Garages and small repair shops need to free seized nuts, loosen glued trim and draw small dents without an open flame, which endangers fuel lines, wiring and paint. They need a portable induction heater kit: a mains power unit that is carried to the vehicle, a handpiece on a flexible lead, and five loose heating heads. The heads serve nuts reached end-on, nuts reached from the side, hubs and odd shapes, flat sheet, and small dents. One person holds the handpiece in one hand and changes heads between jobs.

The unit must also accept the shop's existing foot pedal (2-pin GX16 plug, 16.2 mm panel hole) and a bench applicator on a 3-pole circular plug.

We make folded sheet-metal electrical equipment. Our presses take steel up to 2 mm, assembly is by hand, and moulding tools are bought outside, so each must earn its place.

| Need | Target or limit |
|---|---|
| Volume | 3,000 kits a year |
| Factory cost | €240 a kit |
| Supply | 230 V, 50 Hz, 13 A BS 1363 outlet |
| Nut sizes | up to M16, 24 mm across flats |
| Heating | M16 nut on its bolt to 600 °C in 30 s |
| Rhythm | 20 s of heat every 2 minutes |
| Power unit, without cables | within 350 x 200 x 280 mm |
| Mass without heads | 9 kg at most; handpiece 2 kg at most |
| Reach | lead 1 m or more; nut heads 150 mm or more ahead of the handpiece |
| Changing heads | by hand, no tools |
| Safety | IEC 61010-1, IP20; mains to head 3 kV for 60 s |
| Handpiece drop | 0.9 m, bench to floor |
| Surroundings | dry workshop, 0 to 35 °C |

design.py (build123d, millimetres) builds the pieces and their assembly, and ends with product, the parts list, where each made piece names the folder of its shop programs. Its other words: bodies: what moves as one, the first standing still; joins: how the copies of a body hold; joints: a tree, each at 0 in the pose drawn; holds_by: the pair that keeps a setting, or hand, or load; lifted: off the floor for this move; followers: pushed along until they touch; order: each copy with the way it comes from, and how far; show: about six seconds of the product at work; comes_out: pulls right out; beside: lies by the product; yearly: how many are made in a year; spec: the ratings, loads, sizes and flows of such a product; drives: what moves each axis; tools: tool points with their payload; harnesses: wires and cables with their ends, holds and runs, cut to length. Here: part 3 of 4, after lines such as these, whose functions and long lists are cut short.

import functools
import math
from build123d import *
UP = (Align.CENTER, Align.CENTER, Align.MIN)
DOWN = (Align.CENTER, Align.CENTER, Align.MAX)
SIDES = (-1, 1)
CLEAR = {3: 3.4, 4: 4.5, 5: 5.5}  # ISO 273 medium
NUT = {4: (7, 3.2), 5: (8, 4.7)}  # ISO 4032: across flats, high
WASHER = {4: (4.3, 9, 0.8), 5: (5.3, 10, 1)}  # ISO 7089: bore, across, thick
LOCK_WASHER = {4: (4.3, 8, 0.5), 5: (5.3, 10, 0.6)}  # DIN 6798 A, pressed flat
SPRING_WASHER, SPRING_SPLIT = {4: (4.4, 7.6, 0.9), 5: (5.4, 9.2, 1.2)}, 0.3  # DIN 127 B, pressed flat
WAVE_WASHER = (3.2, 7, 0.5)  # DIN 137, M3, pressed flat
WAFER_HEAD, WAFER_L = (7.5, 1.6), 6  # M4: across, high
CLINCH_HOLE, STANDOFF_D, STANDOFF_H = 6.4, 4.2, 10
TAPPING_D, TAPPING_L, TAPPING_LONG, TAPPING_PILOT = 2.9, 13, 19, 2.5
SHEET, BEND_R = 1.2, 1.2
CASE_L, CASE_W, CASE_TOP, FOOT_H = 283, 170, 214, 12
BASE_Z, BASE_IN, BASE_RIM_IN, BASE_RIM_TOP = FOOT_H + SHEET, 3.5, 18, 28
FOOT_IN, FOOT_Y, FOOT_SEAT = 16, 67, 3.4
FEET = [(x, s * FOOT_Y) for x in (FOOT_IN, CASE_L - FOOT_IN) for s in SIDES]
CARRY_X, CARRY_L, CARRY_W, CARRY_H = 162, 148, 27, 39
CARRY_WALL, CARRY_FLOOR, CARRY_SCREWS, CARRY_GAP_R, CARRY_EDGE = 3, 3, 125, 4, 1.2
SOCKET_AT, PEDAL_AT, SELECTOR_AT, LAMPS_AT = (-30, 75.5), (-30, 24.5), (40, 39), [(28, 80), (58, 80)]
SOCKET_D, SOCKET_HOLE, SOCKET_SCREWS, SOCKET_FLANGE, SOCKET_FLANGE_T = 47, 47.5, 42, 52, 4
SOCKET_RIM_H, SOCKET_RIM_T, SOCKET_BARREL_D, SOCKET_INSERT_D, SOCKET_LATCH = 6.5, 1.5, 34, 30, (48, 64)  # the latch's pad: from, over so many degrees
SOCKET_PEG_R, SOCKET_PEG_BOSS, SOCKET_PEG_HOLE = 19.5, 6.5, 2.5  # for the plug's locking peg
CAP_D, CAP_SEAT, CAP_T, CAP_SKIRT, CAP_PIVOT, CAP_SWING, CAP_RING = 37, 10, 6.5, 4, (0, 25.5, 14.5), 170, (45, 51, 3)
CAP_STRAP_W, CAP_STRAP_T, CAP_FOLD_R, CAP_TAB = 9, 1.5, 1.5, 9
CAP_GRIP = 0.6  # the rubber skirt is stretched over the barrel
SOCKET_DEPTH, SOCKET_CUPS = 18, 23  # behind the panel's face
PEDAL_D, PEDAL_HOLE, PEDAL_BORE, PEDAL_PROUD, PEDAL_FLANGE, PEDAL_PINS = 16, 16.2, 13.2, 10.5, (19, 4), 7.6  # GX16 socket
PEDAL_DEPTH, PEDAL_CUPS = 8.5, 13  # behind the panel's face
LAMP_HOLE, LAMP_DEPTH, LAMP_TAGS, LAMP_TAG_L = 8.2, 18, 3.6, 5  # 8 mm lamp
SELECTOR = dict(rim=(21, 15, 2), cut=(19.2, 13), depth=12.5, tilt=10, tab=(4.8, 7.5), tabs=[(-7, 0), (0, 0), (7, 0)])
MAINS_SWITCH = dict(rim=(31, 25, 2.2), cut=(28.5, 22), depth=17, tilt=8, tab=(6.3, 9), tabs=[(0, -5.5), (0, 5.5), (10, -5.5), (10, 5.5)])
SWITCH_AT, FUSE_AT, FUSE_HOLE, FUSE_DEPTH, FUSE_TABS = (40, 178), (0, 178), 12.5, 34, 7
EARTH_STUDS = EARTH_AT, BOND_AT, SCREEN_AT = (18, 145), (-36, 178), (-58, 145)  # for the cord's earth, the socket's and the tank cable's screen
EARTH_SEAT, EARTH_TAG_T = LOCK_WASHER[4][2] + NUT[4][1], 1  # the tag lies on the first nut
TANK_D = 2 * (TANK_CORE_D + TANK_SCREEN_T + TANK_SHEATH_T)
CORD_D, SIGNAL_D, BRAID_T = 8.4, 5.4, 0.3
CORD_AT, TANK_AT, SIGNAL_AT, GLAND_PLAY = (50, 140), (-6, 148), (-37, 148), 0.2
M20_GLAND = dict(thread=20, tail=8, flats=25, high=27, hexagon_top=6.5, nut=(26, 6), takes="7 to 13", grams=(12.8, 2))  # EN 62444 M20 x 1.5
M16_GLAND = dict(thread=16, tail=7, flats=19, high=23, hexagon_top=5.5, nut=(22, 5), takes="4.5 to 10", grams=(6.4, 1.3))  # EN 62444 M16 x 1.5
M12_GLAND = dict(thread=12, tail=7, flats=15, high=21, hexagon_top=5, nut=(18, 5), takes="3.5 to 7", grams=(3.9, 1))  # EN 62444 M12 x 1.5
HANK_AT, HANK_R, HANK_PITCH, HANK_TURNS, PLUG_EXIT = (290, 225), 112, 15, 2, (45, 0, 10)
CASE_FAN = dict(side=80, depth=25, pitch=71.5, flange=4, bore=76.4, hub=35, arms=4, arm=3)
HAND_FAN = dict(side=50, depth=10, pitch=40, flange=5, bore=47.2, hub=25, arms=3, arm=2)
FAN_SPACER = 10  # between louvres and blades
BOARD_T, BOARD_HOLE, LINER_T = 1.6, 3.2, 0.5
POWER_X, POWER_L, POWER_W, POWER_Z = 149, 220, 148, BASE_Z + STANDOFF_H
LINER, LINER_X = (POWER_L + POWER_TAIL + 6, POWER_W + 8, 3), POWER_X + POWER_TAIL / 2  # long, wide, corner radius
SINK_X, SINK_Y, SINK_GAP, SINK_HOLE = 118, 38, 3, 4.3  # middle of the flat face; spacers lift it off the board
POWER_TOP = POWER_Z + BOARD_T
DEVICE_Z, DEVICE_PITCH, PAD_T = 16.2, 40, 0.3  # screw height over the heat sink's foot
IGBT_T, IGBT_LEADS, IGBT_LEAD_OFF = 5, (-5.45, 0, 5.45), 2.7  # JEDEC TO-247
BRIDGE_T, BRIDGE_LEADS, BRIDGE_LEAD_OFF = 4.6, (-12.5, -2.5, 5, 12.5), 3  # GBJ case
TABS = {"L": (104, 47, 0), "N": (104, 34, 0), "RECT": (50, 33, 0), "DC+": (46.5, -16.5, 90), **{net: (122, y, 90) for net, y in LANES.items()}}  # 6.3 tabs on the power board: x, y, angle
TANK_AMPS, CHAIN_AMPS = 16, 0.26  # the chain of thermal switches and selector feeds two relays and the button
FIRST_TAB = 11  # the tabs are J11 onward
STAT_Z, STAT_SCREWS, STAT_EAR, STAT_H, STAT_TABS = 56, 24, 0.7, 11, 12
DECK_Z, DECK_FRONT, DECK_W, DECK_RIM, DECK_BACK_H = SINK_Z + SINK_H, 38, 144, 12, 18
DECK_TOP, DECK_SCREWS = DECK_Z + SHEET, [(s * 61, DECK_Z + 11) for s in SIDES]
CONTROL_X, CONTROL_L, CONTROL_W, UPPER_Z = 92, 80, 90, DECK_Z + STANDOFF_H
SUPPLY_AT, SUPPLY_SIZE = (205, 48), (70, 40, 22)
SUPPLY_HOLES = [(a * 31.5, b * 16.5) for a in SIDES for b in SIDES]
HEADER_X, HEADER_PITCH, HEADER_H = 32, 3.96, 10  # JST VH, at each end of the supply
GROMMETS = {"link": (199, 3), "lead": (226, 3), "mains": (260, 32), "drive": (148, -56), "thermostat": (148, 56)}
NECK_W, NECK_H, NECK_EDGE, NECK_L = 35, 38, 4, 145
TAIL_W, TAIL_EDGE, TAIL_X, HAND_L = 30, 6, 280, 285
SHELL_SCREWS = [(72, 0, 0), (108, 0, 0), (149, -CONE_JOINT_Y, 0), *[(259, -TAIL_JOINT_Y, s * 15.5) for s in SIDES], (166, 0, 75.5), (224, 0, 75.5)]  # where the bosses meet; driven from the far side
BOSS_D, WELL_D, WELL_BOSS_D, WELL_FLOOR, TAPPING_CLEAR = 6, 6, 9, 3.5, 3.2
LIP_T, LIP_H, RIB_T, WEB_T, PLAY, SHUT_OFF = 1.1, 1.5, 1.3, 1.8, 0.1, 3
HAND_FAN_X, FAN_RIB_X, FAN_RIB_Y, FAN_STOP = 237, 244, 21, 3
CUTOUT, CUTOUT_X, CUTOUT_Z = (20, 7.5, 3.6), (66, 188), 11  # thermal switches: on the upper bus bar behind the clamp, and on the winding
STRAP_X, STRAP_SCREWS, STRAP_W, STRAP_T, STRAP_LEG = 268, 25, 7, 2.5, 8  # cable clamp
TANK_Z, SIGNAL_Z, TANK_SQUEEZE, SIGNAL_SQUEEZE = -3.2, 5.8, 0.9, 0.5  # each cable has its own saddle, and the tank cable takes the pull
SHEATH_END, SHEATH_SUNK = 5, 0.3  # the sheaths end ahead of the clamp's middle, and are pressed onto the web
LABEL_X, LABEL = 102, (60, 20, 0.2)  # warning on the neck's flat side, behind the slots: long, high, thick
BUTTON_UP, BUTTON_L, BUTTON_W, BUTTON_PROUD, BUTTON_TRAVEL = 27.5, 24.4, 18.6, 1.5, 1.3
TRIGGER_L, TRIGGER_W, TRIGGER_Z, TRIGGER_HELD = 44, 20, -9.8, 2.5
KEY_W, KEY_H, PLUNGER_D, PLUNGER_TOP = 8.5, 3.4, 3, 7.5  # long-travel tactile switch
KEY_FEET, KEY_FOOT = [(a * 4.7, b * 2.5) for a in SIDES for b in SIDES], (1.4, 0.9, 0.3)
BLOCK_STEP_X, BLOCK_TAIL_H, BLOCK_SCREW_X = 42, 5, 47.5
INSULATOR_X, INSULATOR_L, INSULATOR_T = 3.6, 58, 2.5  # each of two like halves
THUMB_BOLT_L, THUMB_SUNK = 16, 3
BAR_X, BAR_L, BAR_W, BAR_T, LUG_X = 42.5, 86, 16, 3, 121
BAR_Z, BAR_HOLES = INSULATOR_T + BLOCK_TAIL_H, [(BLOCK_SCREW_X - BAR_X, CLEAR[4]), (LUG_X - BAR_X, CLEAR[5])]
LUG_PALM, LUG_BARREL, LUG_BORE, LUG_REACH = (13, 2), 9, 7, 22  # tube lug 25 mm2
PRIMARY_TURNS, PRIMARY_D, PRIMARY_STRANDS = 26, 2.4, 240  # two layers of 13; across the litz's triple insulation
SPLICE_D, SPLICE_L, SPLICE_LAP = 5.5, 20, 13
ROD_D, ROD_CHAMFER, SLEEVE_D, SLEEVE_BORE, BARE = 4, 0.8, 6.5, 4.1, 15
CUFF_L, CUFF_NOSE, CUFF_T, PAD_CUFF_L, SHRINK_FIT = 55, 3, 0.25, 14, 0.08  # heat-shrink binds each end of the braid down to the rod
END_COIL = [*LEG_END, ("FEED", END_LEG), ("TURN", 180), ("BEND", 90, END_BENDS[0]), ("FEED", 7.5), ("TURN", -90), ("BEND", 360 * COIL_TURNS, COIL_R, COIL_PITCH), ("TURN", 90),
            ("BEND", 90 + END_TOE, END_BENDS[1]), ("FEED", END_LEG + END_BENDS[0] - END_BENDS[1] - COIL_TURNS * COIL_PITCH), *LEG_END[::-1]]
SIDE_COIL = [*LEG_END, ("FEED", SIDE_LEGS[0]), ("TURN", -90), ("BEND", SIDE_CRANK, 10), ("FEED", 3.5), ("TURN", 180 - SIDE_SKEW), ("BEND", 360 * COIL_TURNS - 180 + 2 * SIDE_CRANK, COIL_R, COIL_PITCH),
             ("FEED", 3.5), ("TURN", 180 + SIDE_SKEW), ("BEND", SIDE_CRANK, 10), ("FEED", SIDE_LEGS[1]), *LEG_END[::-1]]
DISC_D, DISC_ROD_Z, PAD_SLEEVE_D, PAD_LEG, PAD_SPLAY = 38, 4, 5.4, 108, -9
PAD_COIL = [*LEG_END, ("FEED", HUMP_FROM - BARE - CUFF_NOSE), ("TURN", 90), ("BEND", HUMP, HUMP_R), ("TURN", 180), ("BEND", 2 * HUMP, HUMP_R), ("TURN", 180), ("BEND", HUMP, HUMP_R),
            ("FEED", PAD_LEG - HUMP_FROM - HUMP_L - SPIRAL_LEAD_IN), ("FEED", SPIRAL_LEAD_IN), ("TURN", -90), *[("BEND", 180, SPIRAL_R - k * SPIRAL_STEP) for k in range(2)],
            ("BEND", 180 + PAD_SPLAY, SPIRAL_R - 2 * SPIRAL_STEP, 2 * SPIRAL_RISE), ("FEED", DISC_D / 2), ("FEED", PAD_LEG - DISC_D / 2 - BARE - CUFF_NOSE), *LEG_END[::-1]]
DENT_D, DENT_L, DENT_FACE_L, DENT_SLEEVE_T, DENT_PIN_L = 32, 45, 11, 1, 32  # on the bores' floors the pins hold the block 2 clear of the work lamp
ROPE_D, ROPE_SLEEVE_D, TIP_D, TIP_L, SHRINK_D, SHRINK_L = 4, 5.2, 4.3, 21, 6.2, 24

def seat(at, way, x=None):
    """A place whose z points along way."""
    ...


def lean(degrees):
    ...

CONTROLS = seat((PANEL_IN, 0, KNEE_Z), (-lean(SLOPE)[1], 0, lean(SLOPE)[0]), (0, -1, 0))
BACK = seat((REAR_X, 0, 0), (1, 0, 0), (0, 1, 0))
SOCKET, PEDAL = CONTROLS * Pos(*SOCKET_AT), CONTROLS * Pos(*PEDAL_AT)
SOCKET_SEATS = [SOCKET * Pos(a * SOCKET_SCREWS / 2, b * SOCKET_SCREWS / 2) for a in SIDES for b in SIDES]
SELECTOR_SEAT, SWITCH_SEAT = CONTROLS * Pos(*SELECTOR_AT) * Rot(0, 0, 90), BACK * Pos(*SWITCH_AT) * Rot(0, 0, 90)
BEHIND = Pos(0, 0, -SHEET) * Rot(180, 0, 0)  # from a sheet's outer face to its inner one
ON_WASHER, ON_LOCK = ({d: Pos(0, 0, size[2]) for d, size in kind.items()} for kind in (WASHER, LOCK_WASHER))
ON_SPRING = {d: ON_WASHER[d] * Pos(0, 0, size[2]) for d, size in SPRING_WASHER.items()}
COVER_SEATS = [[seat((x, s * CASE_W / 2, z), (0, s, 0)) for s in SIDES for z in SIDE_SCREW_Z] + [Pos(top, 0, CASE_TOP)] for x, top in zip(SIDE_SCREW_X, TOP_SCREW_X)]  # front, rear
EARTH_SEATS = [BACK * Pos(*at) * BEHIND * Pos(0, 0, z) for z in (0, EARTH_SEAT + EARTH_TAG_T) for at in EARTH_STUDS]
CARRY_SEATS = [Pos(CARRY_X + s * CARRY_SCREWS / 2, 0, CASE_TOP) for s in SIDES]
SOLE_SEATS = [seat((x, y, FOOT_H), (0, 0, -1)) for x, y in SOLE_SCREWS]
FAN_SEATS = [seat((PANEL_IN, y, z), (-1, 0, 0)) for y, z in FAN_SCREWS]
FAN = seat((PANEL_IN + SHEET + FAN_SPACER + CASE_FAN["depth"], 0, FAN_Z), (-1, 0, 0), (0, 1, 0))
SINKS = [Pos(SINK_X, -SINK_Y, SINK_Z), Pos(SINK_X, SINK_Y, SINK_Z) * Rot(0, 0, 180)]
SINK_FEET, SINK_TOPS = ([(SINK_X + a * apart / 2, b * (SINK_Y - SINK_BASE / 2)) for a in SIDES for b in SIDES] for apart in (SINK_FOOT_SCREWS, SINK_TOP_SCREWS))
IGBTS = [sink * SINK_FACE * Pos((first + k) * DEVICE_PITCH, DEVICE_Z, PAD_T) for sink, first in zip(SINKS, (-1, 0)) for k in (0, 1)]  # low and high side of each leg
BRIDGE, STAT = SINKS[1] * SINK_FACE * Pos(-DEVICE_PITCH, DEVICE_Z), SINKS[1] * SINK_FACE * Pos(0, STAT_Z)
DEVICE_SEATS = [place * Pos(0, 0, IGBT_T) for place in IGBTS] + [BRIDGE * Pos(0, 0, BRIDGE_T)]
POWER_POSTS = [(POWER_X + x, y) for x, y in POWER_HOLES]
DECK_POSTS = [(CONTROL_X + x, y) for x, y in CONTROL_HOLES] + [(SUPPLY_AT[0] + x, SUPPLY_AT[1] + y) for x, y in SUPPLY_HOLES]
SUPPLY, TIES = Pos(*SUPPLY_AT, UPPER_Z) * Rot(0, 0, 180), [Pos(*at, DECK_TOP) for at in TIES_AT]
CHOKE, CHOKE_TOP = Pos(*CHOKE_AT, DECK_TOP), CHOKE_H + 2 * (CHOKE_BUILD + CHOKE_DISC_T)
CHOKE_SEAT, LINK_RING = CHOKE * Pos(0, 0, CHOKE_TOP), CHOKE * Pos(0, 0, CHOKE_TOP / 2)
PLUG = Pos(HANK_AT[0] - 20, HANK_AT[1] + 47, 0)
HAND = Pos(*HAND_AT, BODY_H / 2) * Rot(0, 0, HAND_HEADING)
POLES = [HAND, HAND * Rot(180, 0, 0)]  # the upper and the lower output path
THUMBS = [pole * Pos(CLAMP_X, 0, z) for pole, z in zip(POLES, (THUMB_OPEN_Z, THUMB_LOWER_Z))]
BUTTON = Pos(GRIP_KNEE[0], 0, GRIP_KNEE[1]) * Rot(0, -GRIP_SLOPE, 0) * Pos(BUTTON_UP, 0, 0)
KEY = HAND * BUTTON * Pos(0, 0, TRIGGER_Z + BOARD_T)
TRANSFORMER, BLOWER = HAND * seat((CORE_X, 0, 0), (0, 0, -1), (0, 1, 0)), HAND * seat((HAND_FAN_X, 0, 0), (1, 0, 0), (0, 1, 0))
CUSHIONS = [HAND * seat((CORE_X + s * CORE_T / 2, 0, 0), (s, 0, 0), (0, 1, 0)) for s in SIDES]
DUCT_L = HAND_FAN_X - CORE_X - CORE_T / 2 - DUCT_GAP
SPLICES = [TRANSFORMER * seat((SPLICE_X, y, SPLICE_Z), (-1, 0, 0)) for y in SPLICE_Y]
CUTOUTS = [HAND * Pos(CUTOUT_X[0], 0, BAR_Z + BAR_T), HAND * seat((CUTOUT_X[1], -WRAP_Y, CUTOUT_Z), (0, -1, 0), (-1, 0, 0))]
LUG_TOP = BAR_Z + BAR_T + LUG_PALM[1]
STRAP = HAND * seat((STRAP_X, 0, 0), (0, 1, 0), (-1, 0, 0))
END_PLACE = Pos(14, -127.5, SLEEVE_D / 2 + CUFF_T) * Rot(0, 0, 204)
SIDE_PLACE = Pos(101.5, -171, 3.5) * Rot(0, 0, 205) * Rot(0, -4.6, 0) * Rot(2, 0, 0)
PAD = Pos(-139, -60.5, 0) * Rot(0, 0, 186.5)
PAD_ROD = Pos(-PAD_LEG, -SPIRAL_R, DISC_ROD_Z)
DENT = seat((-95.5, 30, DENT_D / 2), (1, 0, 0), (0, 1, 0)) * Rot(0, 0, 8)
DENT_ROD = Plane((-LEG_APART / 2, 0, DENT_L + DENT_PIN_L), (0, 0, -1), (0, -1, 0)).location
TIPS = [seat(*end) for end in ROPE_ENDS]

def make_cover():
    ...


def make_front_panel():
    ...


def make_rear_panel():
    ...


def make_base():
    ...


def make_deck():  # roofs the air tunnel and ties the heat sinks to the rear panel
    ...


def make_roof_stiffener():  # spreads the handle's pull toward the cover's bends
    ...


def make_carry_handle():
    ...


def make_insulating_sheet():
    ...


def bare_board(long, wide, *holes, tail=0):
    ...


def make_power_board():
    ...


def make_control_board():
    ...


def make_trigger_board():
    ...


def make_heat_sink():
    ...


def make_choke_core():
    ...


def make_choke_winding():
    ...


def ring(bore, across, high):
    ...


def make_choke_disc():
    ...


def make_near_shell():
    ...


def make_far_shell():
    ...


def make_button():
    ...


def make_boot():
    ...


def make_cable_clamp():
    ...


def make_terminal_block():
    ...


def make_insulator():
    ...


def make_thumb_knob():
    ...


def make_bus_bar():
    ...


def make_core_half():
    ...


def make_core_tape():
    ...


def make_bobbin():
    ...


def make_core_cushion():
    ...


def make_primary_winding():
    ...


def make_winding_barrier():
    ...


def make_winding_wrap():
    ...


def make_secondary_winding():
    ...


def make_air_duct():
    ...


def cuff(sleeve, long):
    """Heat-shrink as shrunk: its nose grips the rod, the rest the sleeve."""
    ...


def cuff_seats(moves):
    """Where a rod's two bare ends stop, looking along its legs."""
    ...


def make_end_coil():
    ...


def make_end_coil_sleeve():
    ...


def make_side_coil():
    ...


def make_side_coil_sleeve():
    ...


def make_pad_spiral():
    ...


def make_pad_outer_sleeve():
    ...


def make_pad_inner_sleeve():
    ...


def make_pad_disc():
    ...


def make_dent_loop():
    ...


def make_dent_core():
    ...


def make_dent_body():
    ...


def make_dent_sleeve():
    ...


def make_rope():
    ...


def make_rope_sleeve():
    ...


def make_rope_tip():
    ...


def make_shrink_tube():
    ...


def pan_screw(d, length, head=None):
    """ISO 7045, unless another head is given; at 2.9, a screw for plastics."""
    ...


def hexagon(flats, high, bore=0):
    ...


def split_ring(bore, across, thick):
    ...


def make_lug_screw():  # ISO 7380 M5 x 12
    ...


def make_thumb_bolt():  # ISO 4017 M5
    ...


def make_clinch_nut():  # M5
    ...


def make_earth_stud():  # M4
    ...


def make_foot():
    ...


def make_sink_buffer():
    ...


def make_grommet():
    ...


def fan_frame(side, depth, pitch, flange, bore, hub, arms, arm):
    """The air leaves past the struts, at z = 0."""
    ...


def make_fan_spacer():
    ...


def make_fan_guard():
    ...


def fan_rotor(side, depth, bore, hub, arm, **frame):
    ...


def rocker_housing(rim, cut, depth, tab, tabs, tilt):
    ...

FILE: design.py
def rocker(rim, cut, tilt, **housing):
    """Level, about its pivot."""
    r, vee = cut[0] / 2 - 1.3, rim[2] / 2 + 1.3
    with BuildPart() as key:
        with BuildSketch(Plane.XZ):
            Circle(r)
            Polygon((0, vee), (-r, vee + r * lean(tilt)[0]), (-r, -2), (r, -2), (r, vee + r * lean(tilt)[0]), align=None, mode=Mode.INTERSECT)
        extrude(amount=cut[1] / 2 - 1, both=True)
        Cylinder(0.6, cut[1] - 0.9, rotation=(90, 0, 0))
    return key.part


def make_power_socket():
    with BuildPart() as shell:
        with BuildSketch(Plane.XY.offset(-SHEET)):  # flange behind the panel
            RectangleRounded(SOCKET_FLANGE, SOCKET_FLANGE, 5)
            with GridLocations(SOCKET_SCREWS, SOCKET_SCREWS, 2, 2):
                Circle(4 / 2, mode=Mode.SUBTRACT)
        extrude(amount=-SOCKET_FLANGE_T)
        r, barrel, neck, mouth = SOCKET_D / 2, SOCKET_BARREL_D / 2, CAP_RING[2] + 0.5, CAP_SEAT + CAP_SKIRT
        with BuildSketch(Plane.XZ) as section:  # neck for the cap's ring, rim, groove for the plug's sleeve, and barrel
            Polygon((0, -SOCKET_DEPTH), (barrel, -SOCKET_DEPTH), (barrel, -SHEET), (r - 0.5, -SHEET), (r - 0.5, neck), (r, neck), (r, SOCKET_RIM_H), (r - SOCKET_RIM_T, SOCKET_RIM_H),
                    (r - SOCKET_RIM_T, 0), (barrel, 0), (barrel, mouth), (0, mouth), align=None)
            fillet(section.vertices().filter_by(lambda v: v.X > 1 and v.Y > neck + 1), 0.5)
        revolve(axis=Axis.Z)
        with BuildSketch(Plane.XZ.rotated((0, 0, SOCKET_LATCH[0]))):
            with Locations((barrel, 0)):
                Rectangle(r - SOCKET_RIM_T - barrel, SOCKET_RIM_H + 1, align=Align.MIN)
        revolve(axis=Axis.Z, revolution_arc=SOCKET_LATCH[1])
        with Locations((0, -SOCKET_PEG_R, 0)):
            Cylinder(SOCKET_PEG_BOSS / 2, SOCKET_RIM_H, align=UP)
            Cylinder(SOCKET_PEG_HOLE / 2, SOCKET_RIM_H, align=UP, mode=Mode.SUBTRACT)
        Hole(SOCKET_INSERT_D / 2)
    return shell.part


SOCKET_PINS = [(8 * lean(a)[0], 8 * lean(a)[1]) for a in (30, 120, 240)]  # earth and two poles; the earth is off the even spacing, to keep plain plugs out


def make_power_socket_insert():
    with BuildPart() as insert:
        with Locations((0, 0, -SOCKET_DEPTH)):
            Cylinder(SOCKET_INSERT_D / 2, SOCKET_DEPTH + CAP_SEAT, align=UP)
            with Locations(*SOCKET_PINS):  # solder cups
                Cylinder(2, SOCKET_CUPS - SOCKET_DEPTH, align=DOWN)
        with Locations(*[(x, y, CAP_SEAT) for x, y in SOCKET_PINS]):
            CounterSinkHole(1.8, 2.5, 14)
    return insert.part


def make_socket_cap_ring():
    with BuildPart() as keeper:
        add(ring(*CAP_RING))
        with Locations((0, CAP_PIVOT[1], 0)):  # the strap's standing half
            Box(CAP_STRAP_W / 3, CAP_STRAP_T, CAP_PIVOT[2], align=UP)
            Box(CAP_STRAP_W, CAP_STRAP_T, CAP_PIVOT[2] - CAP_FOLD_R - PLAY, align=UP)
        with Locations(CAP_PIVOT):
            Cylinder(CAP_FOLD_R, CAP_STRAP_W / 3, rotation=(0, 90, 0))
            Cylinder(CAP_FOLD_R / 2 - PLAY, CAP_STRAP_W, rotation=(0, 90, 0))
    return keeper.part


def make_socket_cap():
    top = CAP_SEAT + CAP_T
    with BuildPart() as cap:
        with Locations((0, 0, CAP_SEAT)):
            Cylinder(CAP_D / 2, CAP_T, align=UP)
        fillet(cap.edges().group_by(Axis.Z)[-1], 0.8)
        with BuildSketch(Plane.XY.offset(CAP_PIVOT[2])):  # pull tab and strap
            with Locations((0, -CAP_D / 2)):
                SlotOverall(2 * CAP_TAB, CAP_STRAP_W, rotation=90)
            Rectangle(CAP_STRAP_W, CAP_PIVOT[1], align=(Align.CENTER, Align.MIN))
        extrude(amount=CAP_STRAP_T)
        with Locations(CAP_PIVOT):
            Cylinder(CAP_FOLD_R, CAP_STRAP_W, rotation=(0, 90, 0))
            Cylinder(CAP_FOLD_R + PLAY, CAP_STRAP_W / 3 + 2 * PLAY, rotation=(0, 90, 0), mode=Mode.SUBTRACT)
            Cylinder(CAP_FOLD_R / 2, CAP_STRAP_W, rotation=(0, 90, 0), mode=Mode.SUBTRACT)
        with Locations((0, 0, CAP_SEAT)):
            Cylinder((SOCKET_BARREL_D - CAP_GRIP) / 2, CAP_SKIRT, align=UP, mode=Mode.SUBTRACT)
        with Locations((0, 0, top)):
            Torus(CAP_D / 2 - 2.5, 0.5, mode=Mode.SUBTRACT)
    return cap.part


def make_pedal_socket():  # GX16, M16 x 1 on both sides of its flange
    with BuildPart() as shell:
        for d, high in (PEDAL_FLANGE, (PEDAL_D, PEDAL_PROUD)):
            Cylinder(d / 2, high, align=UP)
            chamfer(shell.edges().group_by(Axis.Z)[-1], 0.4)
        Cylinder(PEDAL_D / 2, PEDAL_DEPTH, align=DOWN)
        Hole(PEDAL_BORE / 2)
        with Locations((0, PEDAL_BORE / 2, 0)):  # slot for the plug's key
            Box(2.2, 1.2, PEDAL_PROUD, align=UP, mode=Mode.SUBTRACT)
    return shell.part


def make_pedal_socket_insert():
    with BuildPart() as insert:
        Cylinder(PEDAL_BORE / 2, PEDAL_DEPTH, align=DOWN)
        with Locations((0, 0, -PEDAL_CUPS)), GridLocations(PEDAL_PINS, 0, 2, 1):  # pins and their solder cups
            Cylinder(1, PEDAL_CUPS + PEDAL_PROUD - 4, align=UP)
    return insert.part


def make_lamp():
    with BuildPart() as lamp:
        Cylinder(4, 5, align=UP)
        fillet(lamp.edges().group_by(Axis.Z)[-1], 0.8)
        Cylinder(9.6 / 2, 2, align=UP)
        Cylinder(8 / 2, LAMP_DEPTH, align=DOWN)
        with Locations((0, 0, -LAMP_DEPTH)), GridLocations(LAMP_TAGS, 0, 2, 1):  # solder tags
            Box(0.5, 2, LAMP_TAG_L, align=DOWN)
    return lamp.part


def make_fuse_holder():
    with BuildPart() as holder:
        Cylinder(6, 10, align=UP)
        fillet(holder.edges().group_by(Axis.Z)[-1], 1)
        with Locations((0, 0, 10)):
            Box(8, 1.2, 3, mode=Mode.SUBTRACT)
        Cylinder(8, 3, align=UP)
        Cylinder(6, 10, align=DOWN)
        Cylinder(5, FUSE_DEPTH, align=DOWN)
        with Locations((0, 0, -FUSE_DEPTH)), GridLocations(FUSE_TABS, 0, 2, 1):
            Box(0.8, 4.8, 7, align=DOWN)
    return holder.part


def gland(cable, thread, tail, flats, high, hexagon_top, **locknut):  # tightened on its cable
    with BuildPart() as body:
        with Locations((0, 0, 1)):
            Cylinder(0.47 * flats, high - 1, align=UP)
        fillet(body.edges().group_by(Axis.Z)[-1], 0.17 * flats)
        Cylinder(flats / 2, 1, align=UP)  # sealing ring
        Cylinder(thread / 2, tail, align=DOWN)
        add([Pos(0, 0, 1) * hexagon(flats, hexagon_top - 1), Pos(0, 0, hexagon_top + 1) * hexagon(flats, 0.64 * high - hexagon_top - 1)])
        Hole(cable / 2)
    return body.part


def gland_nut(thread, nut, **body):
    return hexagon(*nut, thread)


def make_mains_plug():
    with BuildPart() as plug:
        with BuildSketch() as outline:
            Polygon((25, -25), (25, 25), (0, 25), (-23, 11), (-23, -11), (0, -25), align=None)
            fillet(outline.vertices(), 7)
        extrude(amount=21)
        fillet(plug.edges().group_by(Axis.Z)[0], 3)
        with Locations(seat(PLUG_EXIT, (1, 0, 0))):
            Cone(7.5, 5.5, 21, align=DOWN)
        with Locations((11.1, 0, 21)), GridLocations(0, 22.2, 1, 2):
            Box(4, 6.35, 17.7, align=UP)
        with Locations((-11.1, 0, 21)):
            Box(8, 4, 22.7, align=UP)
    return plug.part


def power_device(wide, above, below, thick, hole, leads, lead_off):
    """A flat case about its screw hole, its back on z = 0; the leads run along -y and through the board."""
    with BuildPart() as device:
        with BuildSketch():
            with Locations((0, (above - below) / 2)):
                Rectangle(wide, above + below)
        extrude(amount=thick)
        chamfer(device.edges().group_by(Axis.Z)[-1], 0.4)
        Hole(hole / 2)
        with Locations(*[(x, -below, lead_off) for x in leads]):
            Box(1.2, DEVICE_Z - below + SINK_GAP + BOARD_T + 1.5, 0.6, align=(Align.CENTER, Align.MAX, Align.CENTER))
    return device.part


def make_igbt():
    return power_device(15.9, 6.2, 14.8, IGBT_T, 3.6, IGBT_LEADS, IGBT_LEAD_OFF)


def make_rectifier():
    return power_device(30, 9, 11, BRIDGE_T, 3.2, BRIDGE_LEADS, BRIDGE_LEAD_OFF)


def make_thermal_pad():
    with BuildPart() as pad:
        with Locations((0, -4.5, 0)):
            Box(22, 27, PAD_T, align=DOWN)
        Hole(3.2 / 2)
    return pad.part


def make_thermostat():  # half-inch disc, with its bracket
    with BuildPart() as stat:
        with BuildSketch():
            SlotOverall(32, 8)
            Circle(10)
            with GridLocations(STAT_SCREWS, 0, 2, 1):
                Circle(CLEAR[3] / 2, mode=Mode.SUBTRACT)
        extrude(amount=STAT_EAR)
        Cylinder(17 / 2, 2.1, align=UP)
        Cylinder(15 / 2, STAT_H, align=UP)
        with Locations((0, 0, STAT_H)), GridLocations(STAT_TABS, 0, 2, 1):
            Box(0.8, 6.3, 9, align=UP)
    return stat.part


def make_thermal_switch():
    with BuildPart() as switch:
        Box(*CUTOUT, align=UP)
        fillet(switch.edges().filter_by(Axis.X), 1)
    return switch.part


def make_splice():  # as shrunk
    with BuildPart() as sleeve:
        Cylinder(SPLICE_D / 2, SPLICE_L, align=UP)
        chamfer(sleeve.edges().filter_by(GeomType.CIRCLE), 0.5)
        Cylinder(PRIMARY_D / 2 + PLAY / 4, SPLICE_LAP, align=UP, mode=Mode.SUBTRACT)
    return sleeve.part


def make_supply_board():
    return bare_board(*SUPPLY_SIZE[:2], (SUPPLY_HOLES, BOARD_HOLE))


def make_supply_magnetics():
    with BuildPart() as parts:
        with Locations((7, 1.6, (SUPPLY_SIZE[2] + BOARD_T) / 2)):  # transformer
            Box(14, 22.4, 16.3)
            Box(19.6, 12, SUPPLY_SIZE[2] - BOARD_T)
        with Locations((-19, -8, BOARD_T)):  # filter choke
            Box(9, 9.6, 14.3, align=UP)
    return parts.part


def make_supply_capacitors():
    with BuildPart() as cans:
        with Locations((-11.2, 8, BOARD_T)):
            Cylinder(6, 19, align=UP)
        with Locations((21.7, 6.8, BOARD_T), (21.7, -6.8, BOARD_T)):
            Cylinder(3.9, 15, align=UP)
        fillet(cans.edges().filter_by(GeomType.CIRCLE), 0.6)
    return cans.part


def make_supply_connectors():
    with BuildPart() as headers:
        for s, ways in zip(SIDES, (3, 2)):  # mains in, 12 V out
            with Locations((s * HEADER_X, 0, BOARD_T)):
                Box(6, ways * HEADER_PITCH, 3, align=UP)
                with Locations((-s * 2.5, 0, 0)):  # latch wall
                    Box(1, ways * HEADER_PITCH, 8.4, align=UP)
                with GridLocations(0, (ways - 1) * HEADER_PITCH, 1, 2):
                    Box(1.1, 1.1, HEADER_H, align=UP)
    return headers.part


def make_trigger_switch():
    with BuildPart() as case:
        Box(KEY_W, KEY_W, KEY_H, align=UP)
        with Locations(*KEY_FEET):
            Box(*KEY_FOOT, align=UP)
        with Locations((0, 0, 0.6)):
            Cylinder(PLUNGER_D / 2 + 0.05, KEY_H, align=UP, mode=Mode.SUBTRACT)
    return case.part


def make_trigger_plunger():
    with BuildPart() as plunger:
        with Locations((0, 0, PLUNGER_TOP)):
            Cylinder(PLUNGER_D / 2, PLUNGER_TOP - 0.6 - BUTTON_TRAVEL, align=DOWN)
    return plunger.part


def make_work_lamp():  # 5 mm LED
    with BuildPart() as lamp:
        Cylinder(5 / 2, 8.6, align=UP)
        fillet(lamp.edges().group_by(Axis.Z)[-1], 2.4)
        Cylinder(5.8 / 2, 1, align=UP)
        with GridLocations(2.5, 0, 2, 1):
            Box(0.5, 0.5, 4, align=DOWN)
    return lamp.part


def make_warning_label():
    with BuildPart() as label:
        with BuildSketch():
            RectangleRounded(*LABEL[:2], 2)
        extrude(amount=LABEL[2])
    return label.part


def make_lug():
    with BuildPart() as lug:
        with BuildSketch():
            Circle(LUG_PALM[0] / 2)
            Polygon((0, -LUG_PALM[0] / 2), (11, -LUG_BORE / 2), (11, LUG_BORE / 2), (0, LUG_PALM[0] / 2), align=None)
            Circle(5.3 / 2, mode=Mode.SUBTRACT)
        extrude(amount=LUG_PALM[1])
        with Locations(seat((LUG_REACH, 0, LUG_BARREL / 2), (1, 0, 0))):
            Cylinder(LUG_BARREL / 2 - PLAY, 13, align=DOWN)
            Cylinder(LUG_BORE / 2, 10.5, align=DOWN, mode=Mode.SUBTRACT)
    return lug.part


if __name__ == "__main__":
    m3x6, m3x12, m4x8, m4x10, m5x12, tapping = (pan_screw(*size) for size in ((3, 6), (3, 12), (4, 8), (4, 10), (5, 12), (TAPPING_D, TAPPING_L)))
    nut4, nut5, washer4, washer5 = hexagon(*NUT[4], 4), hexagon(*NUT[5], 5), ring(*WASHER[4]), ring(*WASHER[5])
    lock4, lock5, spring4, spring5 = ring(*LOCK_WASHER[4]), ring(*LOCK_WASHER[5]), split_ring(*SPRING_WASHER[4]), split_ring(*SPRING_WASHER[5])
    wave_washer, buffer = ring(*WAVE_WASHER), make_sink_buffer()
    standoff, clinch_nut, foot, grommet, lamp = ring(3, STANDOFF_D, STANDOFF_H), make_clinch_nut(), make_foot(), make_grommet(), make_lamp()
    heat_sink, igbt, thermal_pad, choke_disc, insulator = make_heat_sink(), make_igbt(), make_thermal_pad(), make_choke_disc(), make_insulator()
    block, bus_bar, lug, core_half, knob, thumb_bolt = make_terminal_block(), make_bus_bar(), make_lug(), make_core_half(), make_thumb_knob(), make_thumb_bolt()
    rope_tip, shrink_tube, splice, thermal_switch = make_rope_tip(), make_shrink_tube(), make_splice(), make_thermal_switch()
    lug_screw, cushion, earth_stud, sink_spacer = make_lug_screw(), make_core_cushion(), make_earth_stud(), ring(SINK_HOLE, 8, SINK_GAP)
    coil_cuff, pad_cuff = cuff(SLEEVE_D, CUFF_L), cuff(PAD_SLEEVE_D, PAD_CUFF_L)
    assembly = Compound(children=[
        Location() * make_base(),  # Base-1
        Location() * make_front_panel(),  # Front panel-1
        Location() * make_rear_panel(),  # Rear panel-1
        Location() * make_cover(),  # Cover-1
        *[place * washer4 for row in COVER_SEATS for place in row],  # Cover washer
        *[place * ON_WASHER[4] * spring4 for row in COVER_SEATS for place in row],  # Cover spring washer
        *[place * ON_SPRING[4] * m4x8 for row in COVER_SEATS for place in row],  # Cover screw
        *[place * lock4 for place in SOLE_SEATS],  # Panel lock washer
        *[place * ON_LOCK[4] * m4x8 for place in SOLE_SEATS],  # Panel screw
        *[Pos(x, y, FOOT_H) * foot for x, y in FEET],  # Foot
        *[seat((x, y, FOOT_H - FOOT_SEAT), (0, 0, -1)) * m4x10 for x, y in FEET],  # Foot screw
        Pos(CARRY_X, 0, CASE_TOP) * make_carry_handle(),  # Carry handle-1
        Pos(CARRY_X, 0, CASE_TOP) * BEHIND * make_roof_stiffener(),  # Roof stiffener-1
        *[place * BEHIND * clinch_nut for place in [p * Pos(0, 0, -SHEET) for p in CARRY_SEATS] + [CHOKE]],  # Clinch nut
        *[place * Pos(0, 0, CARRY_FLOOR) * washer5 for place in CARRY_SEATS],  # Handle washer
        *[place * Pos(0, 0, CARRY_FLOOR) * ON_WASHER[5] * spring5 for place in CARRY_SEATS],  # Handle spring washer
        *[place * Pos(0, 0, CARRY_FLOOR) * ON_SPRING[5] * m5x12 for place in CARRY_SEATS],  # Handle screw

        FAN * fan_frame(**CASE_FAN),  # Case fan frame-1
        FAN * fan_rotor(**CASE_FAN),  # Case fan rotor-1
        FAN * Pos(0, 0, CASE_FAN["depth"]) * make_fan_spacer(),  # Fan spacer-1
        *[place * washer4 for place in FAN_SEATS],  # Fan washer
        *[place * ON_WASHER[4] * spring4 for place in FAN_SEATS],  # Fan spring washer
        *[place * ON_SPRING[4] * pan_screw(4, 25) for place in FAN_SEATS],  # Fan screw
        *[place * BEHIND * Pos(0, 0, FAN_SPACER + CASE_FAN["flange"]) * nut4 for place in FAN_SEATS],  # Fan nut
        SOCKET * make_power_socket(),  # Power socket-1
        SOCKET * make_power_socket_insert(),  # Power socket insert-1
        SOCKET * make_socket_cap_ring(),  # Socket cap ring-1
        SOCKET * make_socket_cap(),  # Socket cap-1
        *[place * pan_screw(4, WAFER_L, WAFER_HEAD) for place in SOCKET_SEATS],  # Socket screw
        PEDAL * make_pedal_socket(),  # Pedal socket-1
        PEDAL * make_pedal_socket_insert(),  # Pedal socket insert-1
        PEDAL * BEHIND * hexagon(18, 2, PEDAL_D),  # Pedal socket nut-1
        CONTROLS * Pos(*LAMPS_AT[0]) * lamp,  # Power lamp-1
        CONTROLS * Pos(*LAMPS_AT[1]) * lamp,  # Overheat lamp-1
        *[CONTROLS * Pos(*at) * BEHIND * hexagon(10, 2, 8) for at in LAMPS_AT],  # Lamp nut
        SELECTOR_SEAT * rocker_housing(**SELECTOR),  # Selector switch-1
        SELECTOR_SEAT * Pos(0, 0, SELECTOR["rim"][2] / 2) * rocker(**SELECTOR),  # Selector rocker-1

        SWITCH_SEAT * rocker_housing(**MAINS_SWITCH),  # Mains switch-1
        SWITCH_SEAT * Pos(0, 0, MAINS_SWITCH["rim"][2] / 2) * Rot(0, -MAINS_SWITCH["tilt"], 0) * rocker(**MAINS_SWITCH),  # Mains rocker-1
        BACK * Pos(*FUSE_AT) * make_fuse_holder(),  # Fuse holder-1
        BACK * Pos(*FUSE_AT) * BEHIND * hexagon(15, 3, 12),  # Fuse holder nut-1
        BACK * Pos(*CORD_AT) * gland(CORD_D, **M16_GLAND),  # Cord gland-1
        BACK * Pos(*CORD_AT) * BEHIND * gland_nut(**M16_GLAND),  # Cord gland nut-1
        BACK * Pos(*TANK_AT) * gland(TANK_D, **M20_GLAND),  # Tank gland-1
        BACK * Pos(*TANK_AT) * BEHIND * gland_nut(**M20_GLAND),  # Tank gland nut-1
        BACK * Pos(*SIGNAL_AT) * gland(SIGNAL_D, **M12_GLAND),  # Signal gland-1
        BACK * Pos(*SIGNAL_AT) * BEHIND * gland_nut(**M12_GLAND),  # Signal gland nut-1
        *[BACK * Pos(*at) * Rot(180, 0, 0) * earth_stud for at in EARTH_STUDS],  # Earth stud
        *[place * lock4 for place in EARTH_SEATS],  # Earth lock washer
        *[place * Pos(0, 0, LOCK_WASHER[4][2]) * nut4 for place in EARTH_SEATS],  # Earth nut
        PLUG * make_mains_plug(),  # Mains plug-1

        *[Pos(x, y, BASE_Z) * standoff for x, y in POWER_POSTS],  # Base standoff
        Pos(LINER_X, 0, BASE_Z + SHEET) * make_insulating_sheet(),  # Insulating sheet-1
        *[seat((x, y, BASE_Z + SHEET + LINER_T), (0, 0, -1)) * buffer for x, y in SINK_FEET],  # Sink buffer
        Pos(POWER_X, 0, POWER_Z) * make_power_board(),  # Power board-1
        *[Pos(x, y, POWER_TOP) * m3x6 for x, y in POWER_POSTS],  # Power board screw
        *[place * heat_sink for place in SINKS],  # Heat sink
        *[Pos(x, y, POWER_TOP) * sink_spacer for x, y in SINK_FEET],  # Sink spacer
        *[seat((x, y, POWER_Z), (0, 0, -1)) * pan_screw(4, 12) for x, y in SINK_FEET],  # Sink foot screw
        *[place * thermal_pad for place in IGBTS],  # Thermal pad
        *[place * igbt for place in IGBTS],  # IGBT
        BRIDGE * make_rectifier(),  # Rectifier-1
        *[place * wave_washer for place in DEVICE_SEATS],  # Device washer
        *[place * Pos(0, 0, WAVE_WASHER[2]) * m3x12 for place in DEVICE_SEATS],  # Device screw
        STAT * make_thermostat(),  # Thermostat-1
        *[STAT * Pos(s * STAT_SCREWS / 2, 0, STAT_EAR) * m3x6 for s in SIDES],  # Thermostat screw

        Location() * make_deck(),  # Deck-1
        *[Pos(x, y, DECK_TOP) * m4x10 for x, y in SINK_TOPS],  # Sink top screw
        *[BACK * Pos(*at) * lock4 for at in DECK_SCREWS],  # Deck lock washer
        *[BACK * Pos(*at) * ON_LOCK[4] * m4x8 for at in DECK_SCREWS],  # Deck screw
        *[Pos(x, y, DECK_Z) * standoff for x, y in DECK_POSTS],  # Deck standoff
        *[Pos(x, y, DECK_TOP) * grommet for x, y in GROMMETS.values()],  # Grommet
        Pos(CONTROL_X, 0, UPPER_Z) * make_control_board(),  # Control board-1
        SUPPLY * make_supply_board(),  # Supply board-1
        SUPPLY * make_supply_magnetics(),  # Supply magnetics-1
        SUPPLY * make_supply_capacitors(),  # Supply capacitors-1
        SUPPLY * make_supply_connectors(),  # Supply connectors-1
        *[Pos(x, y, UPPER_Z + BOARD_T) * m3x6 for x, y in DECK_POSTS],  # Upper board screw
        *[place * choke_disc for place in (CHOKE, CHOKE_SEAT * Rot(180, 0, 0))],  # Choke disc
        LINK_RING * make_choke_core(),  # Link choke core-1
        LINK_RING * make_choke_winding(),  # Link choke winding-1
        CHOKE_SEAT * washer5,  # Choke washer-1
        CHOKE_SEAT * ON_WASHER[5] * spring5,  # Choke spring washer-1
        CHOKE_SEAT * ON_SPRING[5] * pan_screw(5, 35),  # Choke screw-1

        HAND * make_near_shell(),  # Near shell-1
        HAND * make_far_shell(),  # Far shell-1
        HAND * seat((LABEL_X, -NECK_W / 2, 0), (0, -1, 0), (1, 0, 0)) * make_warning_label(),  # Warning label-1
        *[HAND * seat((x, y + WELL_FLOOR, z), (0, 1, 0)) * tapping for x, y, z in SHELL_SCREWS],  # Shell screw
        HAND * seat((HAND_L, 0, 0), (1, 0, 0), (0, 0, 1)) * make_boot(),  # Cable boot-1
        STRAP * make_cable_clamp(),  # Cable clamp-1
        *[STRAP * Pos(0, s * STRAP_SCREWS / 2, STRAP_T) * pan_screw(TAPPING_D, TAPPING_LONG) for s in SIDES],  # Clamp screw
        HAND * BUTTON * make_button(),  # Button-1
        HAND * BUTTON * Pos(0, 0, TRIGGER_Z) * make_trigger_board(),  # Trigger board-1
        KEY * make_trigger_switch(),  # Trigger switch-1
        KEY * make_trigger_plunger(),  # Trigger plunger-1
        BLOWER * fan_frame(**HAND_FAN),  # Handpiece fan frame-1
        BLOWER * fan_rotor(**HAND_FAN),  # Handpiece fan rotor-1
        BLOWER * Pos(0, 0, HAND_FAN["depth"]) * make_fan_guard(),  # Fan guard-1
        HAND * seat((INSULATOR_X, 0, 0), (-1, 0, 0), (0, 1, 0)) * make_work_lamp(),  # Work lamp-1
        *[pole * insulator for pole in POLES[::-1]],  # Insulator
        *[pole * block for pole in POLES],  # Terminal block
        *[place * knob for place in THUMBS],  # Thumb knob
        *[place * Pos(0, 0, THUMB_SUNK) * thumb_bolt for place in THUMBS],  # Thumb bolt
        *[pole * Pos(BAR_X, 0, BAR_Z) * bus_bar for pole in POLES],  # Bus bar
        *[pole * Pos(BLOCK_SCREW_X, 0, BAR_Z + BAR_T) * lock4 for pole in POLES],  # Bar lock washer
        *[pole * Pos(BLOCK_SCREW_X, 0, BAR_Z + BAR_T + LOCK_WASHER[4][2]) * m4x8 for pole in POLES],  # Bar screw

        *[pole * Pos(LUG_X, 0, LUG_TOP) * Rot(180, 0, 0) * lug for pole in POLES],  # Lug
        *[pole * Pos(LUG_X, 0, LUG_TOP) * lock5 for pole in POLES],  # Lug lock washer
        *[pole * Pos(LUG_X, 0, LUG_TOP + LOCK_WASHER[5][2]) * lug_screw for pole in POLES],  # Lug screw
        *[pole * Pos(LUG_X, 0, BAR_Z - NUT[5][1]) * nut5 for pole in POLES],  # Lug nut
        TRANSFORMER * make_bobbin(),  # Bobbin-1
        TRANSFORMER * make_primary_winding(),  # Primary winding-1
        TRANSFORMER * make_winding_barrier(),  # Winding barrier-1
        TRANSFORMER * make_secondary_winding(),  # Secondary winding-1
        TRANSFORMER * make_winding_wrap(),  # Winding wrap-1
        *[TRANSFORMER * Rot(turn, 0, 0) * core_half for turn in (0, 180)],  # Core half
        TRANSFORMER * Rot(90, 0, 0) * make_core_tape(),  # Core tape-1
        *[place * cushion for place in CUSHIONS],  # Core cushion
        *[place * thermal_switch for place in CUTOUTS],  # Thermal switch
        *[place * splice for place in SPLICES],  # Primary splice
        BLOWER * Pos(0, 0, -DUCT_L) * make_air_duct(),  # Air duct-1

        END_PLACE * make_end_coil(),  # End coil-1
        END_PLACE * make_end_coil_sleeve(),  # End coil sleeve-1
        SIDE_PLACE * make_side_coil(),  # Side coil-1
        SIDE_PLACE * make_side_coil_sleeve(),  # Side coil sleeve-1
        *[place * end * coil_cuff for place, moves in ((END_PLACE, END_COIL), (SIDE_PLACE, SIDE_COIL)) for end in cuff_seats(moves)],  # Coil shrink tube
        PAD * make_pad_disc(),  # Pad disc-1
        PAD * PAD_ROD * make_pad_spiral(),  # Pad spiral-1
        PAD * PAD_ROD * make_pad_outer_sleeve(),  # Pad outer sleeve-1
        PAD * PAD_ROD * make_pad_inner_sleeve(),  # Pad inner sleeve-1
        *[PAD * PAD_ROD * end * pad_cuff for end in cuff_seats(PAD_COIL)],  # Pad shrink tube
        DENT * make_dent_body(),  # Dent block body-1
        DENT * make_dent_core(),  # Dent block core-1
        DENT * DENT_ROD * make_dent_loop(),  # Dent block loop-1
        DENT * Pos(0, 0, DENT_FACE_L) * make_dent_sleeve(),  # Dent block sleeve-1
        Location() * make_rope(),  # Coil rope-1
        Location() * make_rope_sleeve(),  # Rope sleeve-1
        *[place * rope_tip for place in TIPS],  # Rope tip
        *[place * Pos(0, 0, TIP_L) * shrink_tube for place in TIPS],  # Shrink tube
    ])


def spot(place, *at):
    return [round(v, 3) for v in (place * Pos(*at or (0, 0, 0))).position]


def aim(place, *way):
    return [round(v, 6) for v in (place * Pos(*way or (0, 0, 1))).position - place.position]


def each(name, *numbers):
    """Copies 1 to n, or m to n."""
    return [f"{name}-{k}" for k in range(numbers[0] if numbers[1:] else 1, numbers[-1] + 1)]


def put(copies, way=None, travel=30, **how):
    return {"put": [copies] if isinstance(copies, str) else copies, **({"from": list(way), "travel": travel} if way else {}), **how}


def shrink_on(tubes, place, moves):
    """The steps that push a cuff over each leg of a rod."""
    return [put(tube, aim(place * end, 0, 0, -1), BARE + CUFF_L) for tube, end in zip(tubes, cuff_seats(moves))]


def wire_end(on, by, place, at, out, row=None, **more):
    """A harness end, given in a place's own coordinates."""
    return {"on": on, "by": by, "at": spot(place, *at), "out": aim(place, *out), **({"row": aim(place, *row)} if row else {}), **more}


def header(board, ref, **more):
    return {"board": f"{board} board-1", "ref": ref, **more}


def tab(net, **more):
    """A harness end on one of the power board's tabs."""
    return header("Power", f"J{FIRST_TAB + list(TABS).index(net)}", by="spade 6.3", **more)


def rising(grommet, dx=0, dy=0):
    """The way up through a grommet of the deck."""
    return [[GROMMETS[grommet][0] + dx, GROMMETS[grommet][1] + dy, DECK_Z + z] for z in (-6, 4)]


def route(place, *points):
    return [spot(place, *at) for at in points]


def thread(male, d, pitch, z0, z1, x=0, y=0):
    return {"male": male, "d": d, "pitch": pitch, "from": [x, y, z0], "to": [x, y, z1]}


def unit(name, material, finish, grams, *threads, **more):
    return {"bought": name, "material": material, "finish": finish, "grams": grams, **({"threads": list(threads)} if threads else {}), **more}


PAINT, NYLON, BRAID, RESIN = "#2b2b2c paint", "#313133 plastic", "#2a2a2a rubber", "#c79b72 plastic"
MADE = {
    "Base": ("steel DC01", PAINT), "Front panel": ("steel DC01", PAINT), "Rear panel": ("steel DC01", PAINT), "Cover": ("steel DC01", PAINT),
    "Deck": ("galvanised steel DX51D", "zinc steel"), "Roof stiffener": ("galvanised steel DX51D", "zinc steel"),
    "Carry handle": ("PA6-GF30", NYLON), "Insulating sheet": ("PET", "white plastic"),
    "Power board": ("FR4", "green circuit board"), "Control board": ("FR4", "green circuit board"), "Trigger board": ("FR4", "green circuit board"),
    "Heat sink": ("aluminium 6063-T6", "aluminium"), "Choke disc": ("PBT-GF30 V0", "black plastic"),
    "Link choke core": ("powder core iron", "#e0c020 plastic"), "Link choke winding": ("copper winding", "copper"),
    "Near shell": ("PA6-GF30 V0", NYLON), "Far shell": ("PA6-GF30 V0", NYLON), "Button": ("PC-ABS", "#a9a9ab plastic"), "Cable boot": ("rubber EPDM", "#353535 rubber"),
    "Cable clamp": ("PA6-GF30 V0", NYLON), "Terminal block": ("brass C360", "brass"), "Insulator": ("PBT-GF30 V0", "black plastic"), "Thumb knob": ("PA6-GF30", "black plastic"),
    "Air duct": ("PBT-GF30 V0", "black plastic"), "Core tape": ("insulation winding", "#d8b832 plastic"), "Core cushion": ("rubber EPDM", "black rubber"),
    "Bus bar": ("copper ETP", "tin"), "Bobbin": ("PBT-GF30 V0", "black plastic"), "Core half": ("ceramic ferrite MnZn", "#3c3c40 plastic"),
    "Primary winding": ("copper winding", "copper"), "Secondary winding": ("copper winding", "copper"),
    "Winding barrier": ("insulation winding", "#c47a1e plastic"), "Winding wrap": ("insulation winding", "#d8b832 plastic"),
    "End coil": ("copper ETP", "copper"), "Side coil": ("copper ETP", "copper"), "Pad spiral": ("copper ETP", "copper"), "Pad disc": ("cast epoxy", RESIN),
    "Dent block body": ("cast epoxy", RESIN), "Dent block core": ("ceramic ferrite MnZn", "#8a8784 plastic"), "Dent block loop": ("copper ETP", "copper"),
    "Dent block sleeve": ("filament-wound GRP", "#262626 plastic"), "Rope tip": ("copper ETP", "copper"),
}
BLACK_SCREWS = {"Cover screw": "ISO7045 M4x8", "Cover washer": "ISO7089 M4", "Panel screw": "ISO7045 M4x8", "Foot screw": "ISO7045 M4x10", "Fan screw": "ISO7045 M4x25",
                "Fan washer": "ISO7089 M4", "Deck screw": "ISO7045 M4x8", "Handle screw": "ISO7045 M5x12", "Handle washer": "ISO7089 M5"}
BRIGHT_SCREWS = {"Clinch nut": "CLINCH M5", "Fan nut": "ISO4032 M4", "Earth stud": "STUD M4x12", "Earth nut": "ISO4032 M4", "Base standoff": "STANDOFF M3x10", "Deck standoff": "STANDOFF M3x10",
                 "Power board screw": "ISO7045 M3x6", "Upper board screw": "ISO7045 M3x6", "Thermostat screw": "ISO7045 M3x6", "Device screw": "ISO7045 M3x12",
                 "Sink foot screw": "ISO7045 M4x12", "Sink top screw": "ISO7045 M4x10", "Choke screw": "ISO7045 M5x35", "Clamp screw": "TAPPING 2.9x19",
                 "Thumb bolt": "ISO4017 M5x16", "Choke washer": "ISO7089 M5", "Device washer": "DIN137 M3"}
STAINLESS_SCREWS = {"Shell screw": "TAPPING 2.9x13", "Bar screw": "ISO7045 M4x8", "Lug screw": "ISO7380 M5x12", "Lug nut": "ISO4032 M5"}  # A4: the bus bars' field would heat magnetic steel
BIG_FAN, SMALL_FAN = "fan 80 x 80 x 25 with brushless motor, 12 V 2.2 W, 64 m3/h", "fan 50 x 50 x 10 with brushless motor, 12 V 1.2 W, 18 m3/h"
OUTLET, DUST_CAP = "circular flange socket, 3 poles, 900 V 25 A, keyed by an earth contact 30 degrees off the even spacing", "hinged rubber dust cap for a 34 mm socket, with its retaining ring"
GX16 = "GX16 panel socket with nut, 2 pins, 125 V 7 A"
THREE_WAY = "rectangular rocker switch 21 x 15, cut-out 19.2 x 13, on-off-on, 6 A"
TWO_POLE = "snap-in mains rocker switch 31 x 25, 2 poles, 250 V 16 A"
TACTILE = "tactile switch 8.5 x 8.5, surface mount, momentary, 1.3 mm travel, 4 N"
SLEEVING, SILICA = "braided glass sleeving, 4 mm bore, 250 C", "braided silica sleeving, 4 mm bore, 750 C"  # silica wherever glowing work lies near
X, Y, Z = Vector(1, 0, 0), Vector(0, 1, 0), Vector(0, 0, 1)
OUT, AFT, FAR, PRESS = Vector(aim(CONTROLS)), Vector(aim(HAND, 1, 0, 0)), Vector(aim(HAND, 0, 1, 0)), Vector(aim(KEY, 0, 0, -1))

HANK = [spot(Pos(*HANK_AT) * Rot(0, 0, turn), HANK_R - HANK_PITCH * turn / 360, 0, CORD_D / 2) for turn in range(-45, 360 * HANK_TURNS + 1, 45)]
MAINS_CORD = {
    "name": "Mains cord", "after": "Mains plug-1",
    "ends": {
        "plug": wire_end("Mains plug-1", "mould", PLUG, PLUG_EXIT, X),
        "strip": {"by": "strip", "on": "Cord gland-1", "at": spot(BACK, *CORD_AT, -14), "along": list(-X)},
        "switch": wire_end("Mains switch-1", "spade 6.3", SWITCH_SEAT, (0, 0, -MAINS_SWITCH["depth"]), -Z, Y, pitch=11),
        "earth": wire_end("Earth stud-1", "ring M4", BACK, (*EARTH_AT, -SHEET - EARTH_SEAT), Y, -Z)},
    "holds": {"gland": {"by": "Cord gland-1", "at": spot(BACK, *CORD_AT, 8), "along": list(X)}},
    "runs": [["plug", 1610, *HANK[::-1], [350, 115, 16], [348, 88, 52], [346, 66, 100], [332, 53, 131], "gland", 22, "strip"],
             {"via": ["strip", 85, [246, 49, 142], [232, 45, 159], [242, 41, 176], "switch"], "cover": "sleeve"},
             ["strip", 100, [250, 46, 141], [242, 32, 152], [252, 21, 166], [270, 18, 166], "earth"]],
    "cables": [{"kind": "3x1.5 rubber cable", "d": CORD_D, "from": "plug", "to": "strip",
                "cores": [["L", "1", "1", "brown", 10], ["N", "2", "2", "blue", 10], ["PE", "3", "3", "green-yellow"]]}],
    "wires": [["L", "strip.1", "switch.1", "1.5 mm2 brown", 10], ["N", "strip.2", "switch.2", "1.5 mm2 blue", 10], ["PE", "strip.3", "earth.1", "1.5 mm2 green-yellow"]],
}
TANK_CORES = [("TANK_A", "brown", TANK_AMPS, "tank a.1", "start.1"), ("TANK_B", "blue", TANK_AMPS, "tank b.1", "finish.1")]  # net, colour, amps, end in the case, end in the handpiece
SIGNAL_CORES = [("+12V", "red", 0.1, "control.1", "fan.1"), ("GND", "grey", 0.1, "control.2", "fan.2"),
                ("HOT_A", "black", CHAIN_AMPS, "control.3", "winding.1"), ("HOT_B", "violet", CHAIN_AMPS, "control.4", "bar.2"),
                ("KEY_A", "orange", 0.02, "control.5", "key.1"), ("KEY_B", "pink", 0.02, "control.6", "key.2")]
LEAD_CABLES = {  # kind, across, mm2, cores, screen; an earthed screen and a tough sheath part the live cores from the user and from the 12 V cores
    "tank": ("2x2.5 screened silicone PUR cable 1000 V", TANK_D, 2.5, TANK_CORES, [["PE", "3", "3", "screen"]]),
    "signal": ("6x0.22 silicone cable 600 V", SIGNAL_D, 0.22, SIGNAL_CORES, [])}
LEAD_WAYS = [("tank", TANK_AT, TANK_Z), ("signal", SIGNAL_AT, SIGNAL_Z)]
HANDPIECE_LEAD = {
    "name": "Handpiece lead", "after": "Cable boot-1",
    "ends": {
        **{f"tank {pole}": tab(f"TANK_{pole.upper()}", after="@handpiece", fitted_in_place=True) for pole in "ab"},
        "control": header("Control", "J2", after="@handpiece", fitted_in_place=True),
        "screen": wire_end("Earth stud-3", "ring M4", BACK, (*SCREEN_AT, -SHEET - EARTH_SEAT), Y, -Z, after="@handpiece", fitted_in_place=True),
        **{f"{name} case": {"by": "strip", "on": f"{name.title()} gland-1", "at": spot(BACK, *at, -14), "along": list(-X), "after": "@handpiece"} for name, at, z in LEAD_WAYS},
        **{f"{name} hand": {"by": "strip", "on": "Near shell-1", "at": spot(HAND, STRAP_X - SHEATH_END, -SHEATH_SUNK, z), "along": list(-AFT)} for name, at, z in LEAD_WAYS},
        **{end: wire_end(f"Primary splice-{k}", "solder", place, (0, 0, SPLICE_L), Z, after="Primary splice-2") for k, (end, place) in enumerate(zip(("start", "finish"), SPLICES), 1)},
        "fan": wire_end("Handpiece fan frame-1", "lead", HAND, (HAND_FAN_X + 2, HAND_FAN["side"] / 2, 18), Y, Z, pitch=1.5),  # its own short leads are spliced to the cores
        **{end: wire_end(f"Thermal switch-{k}", "lead", place, (CUTOUT[0] / 2, 0, CUTOUT[2] / 2), X, Y, pitch=2)  # and so are these
           for k, (end, place) in enumerate(zip(("bar", "winding"), CUTOUTS), 1)},
        "key": header("Trigger", "J1", after="Trigger switch-1")},
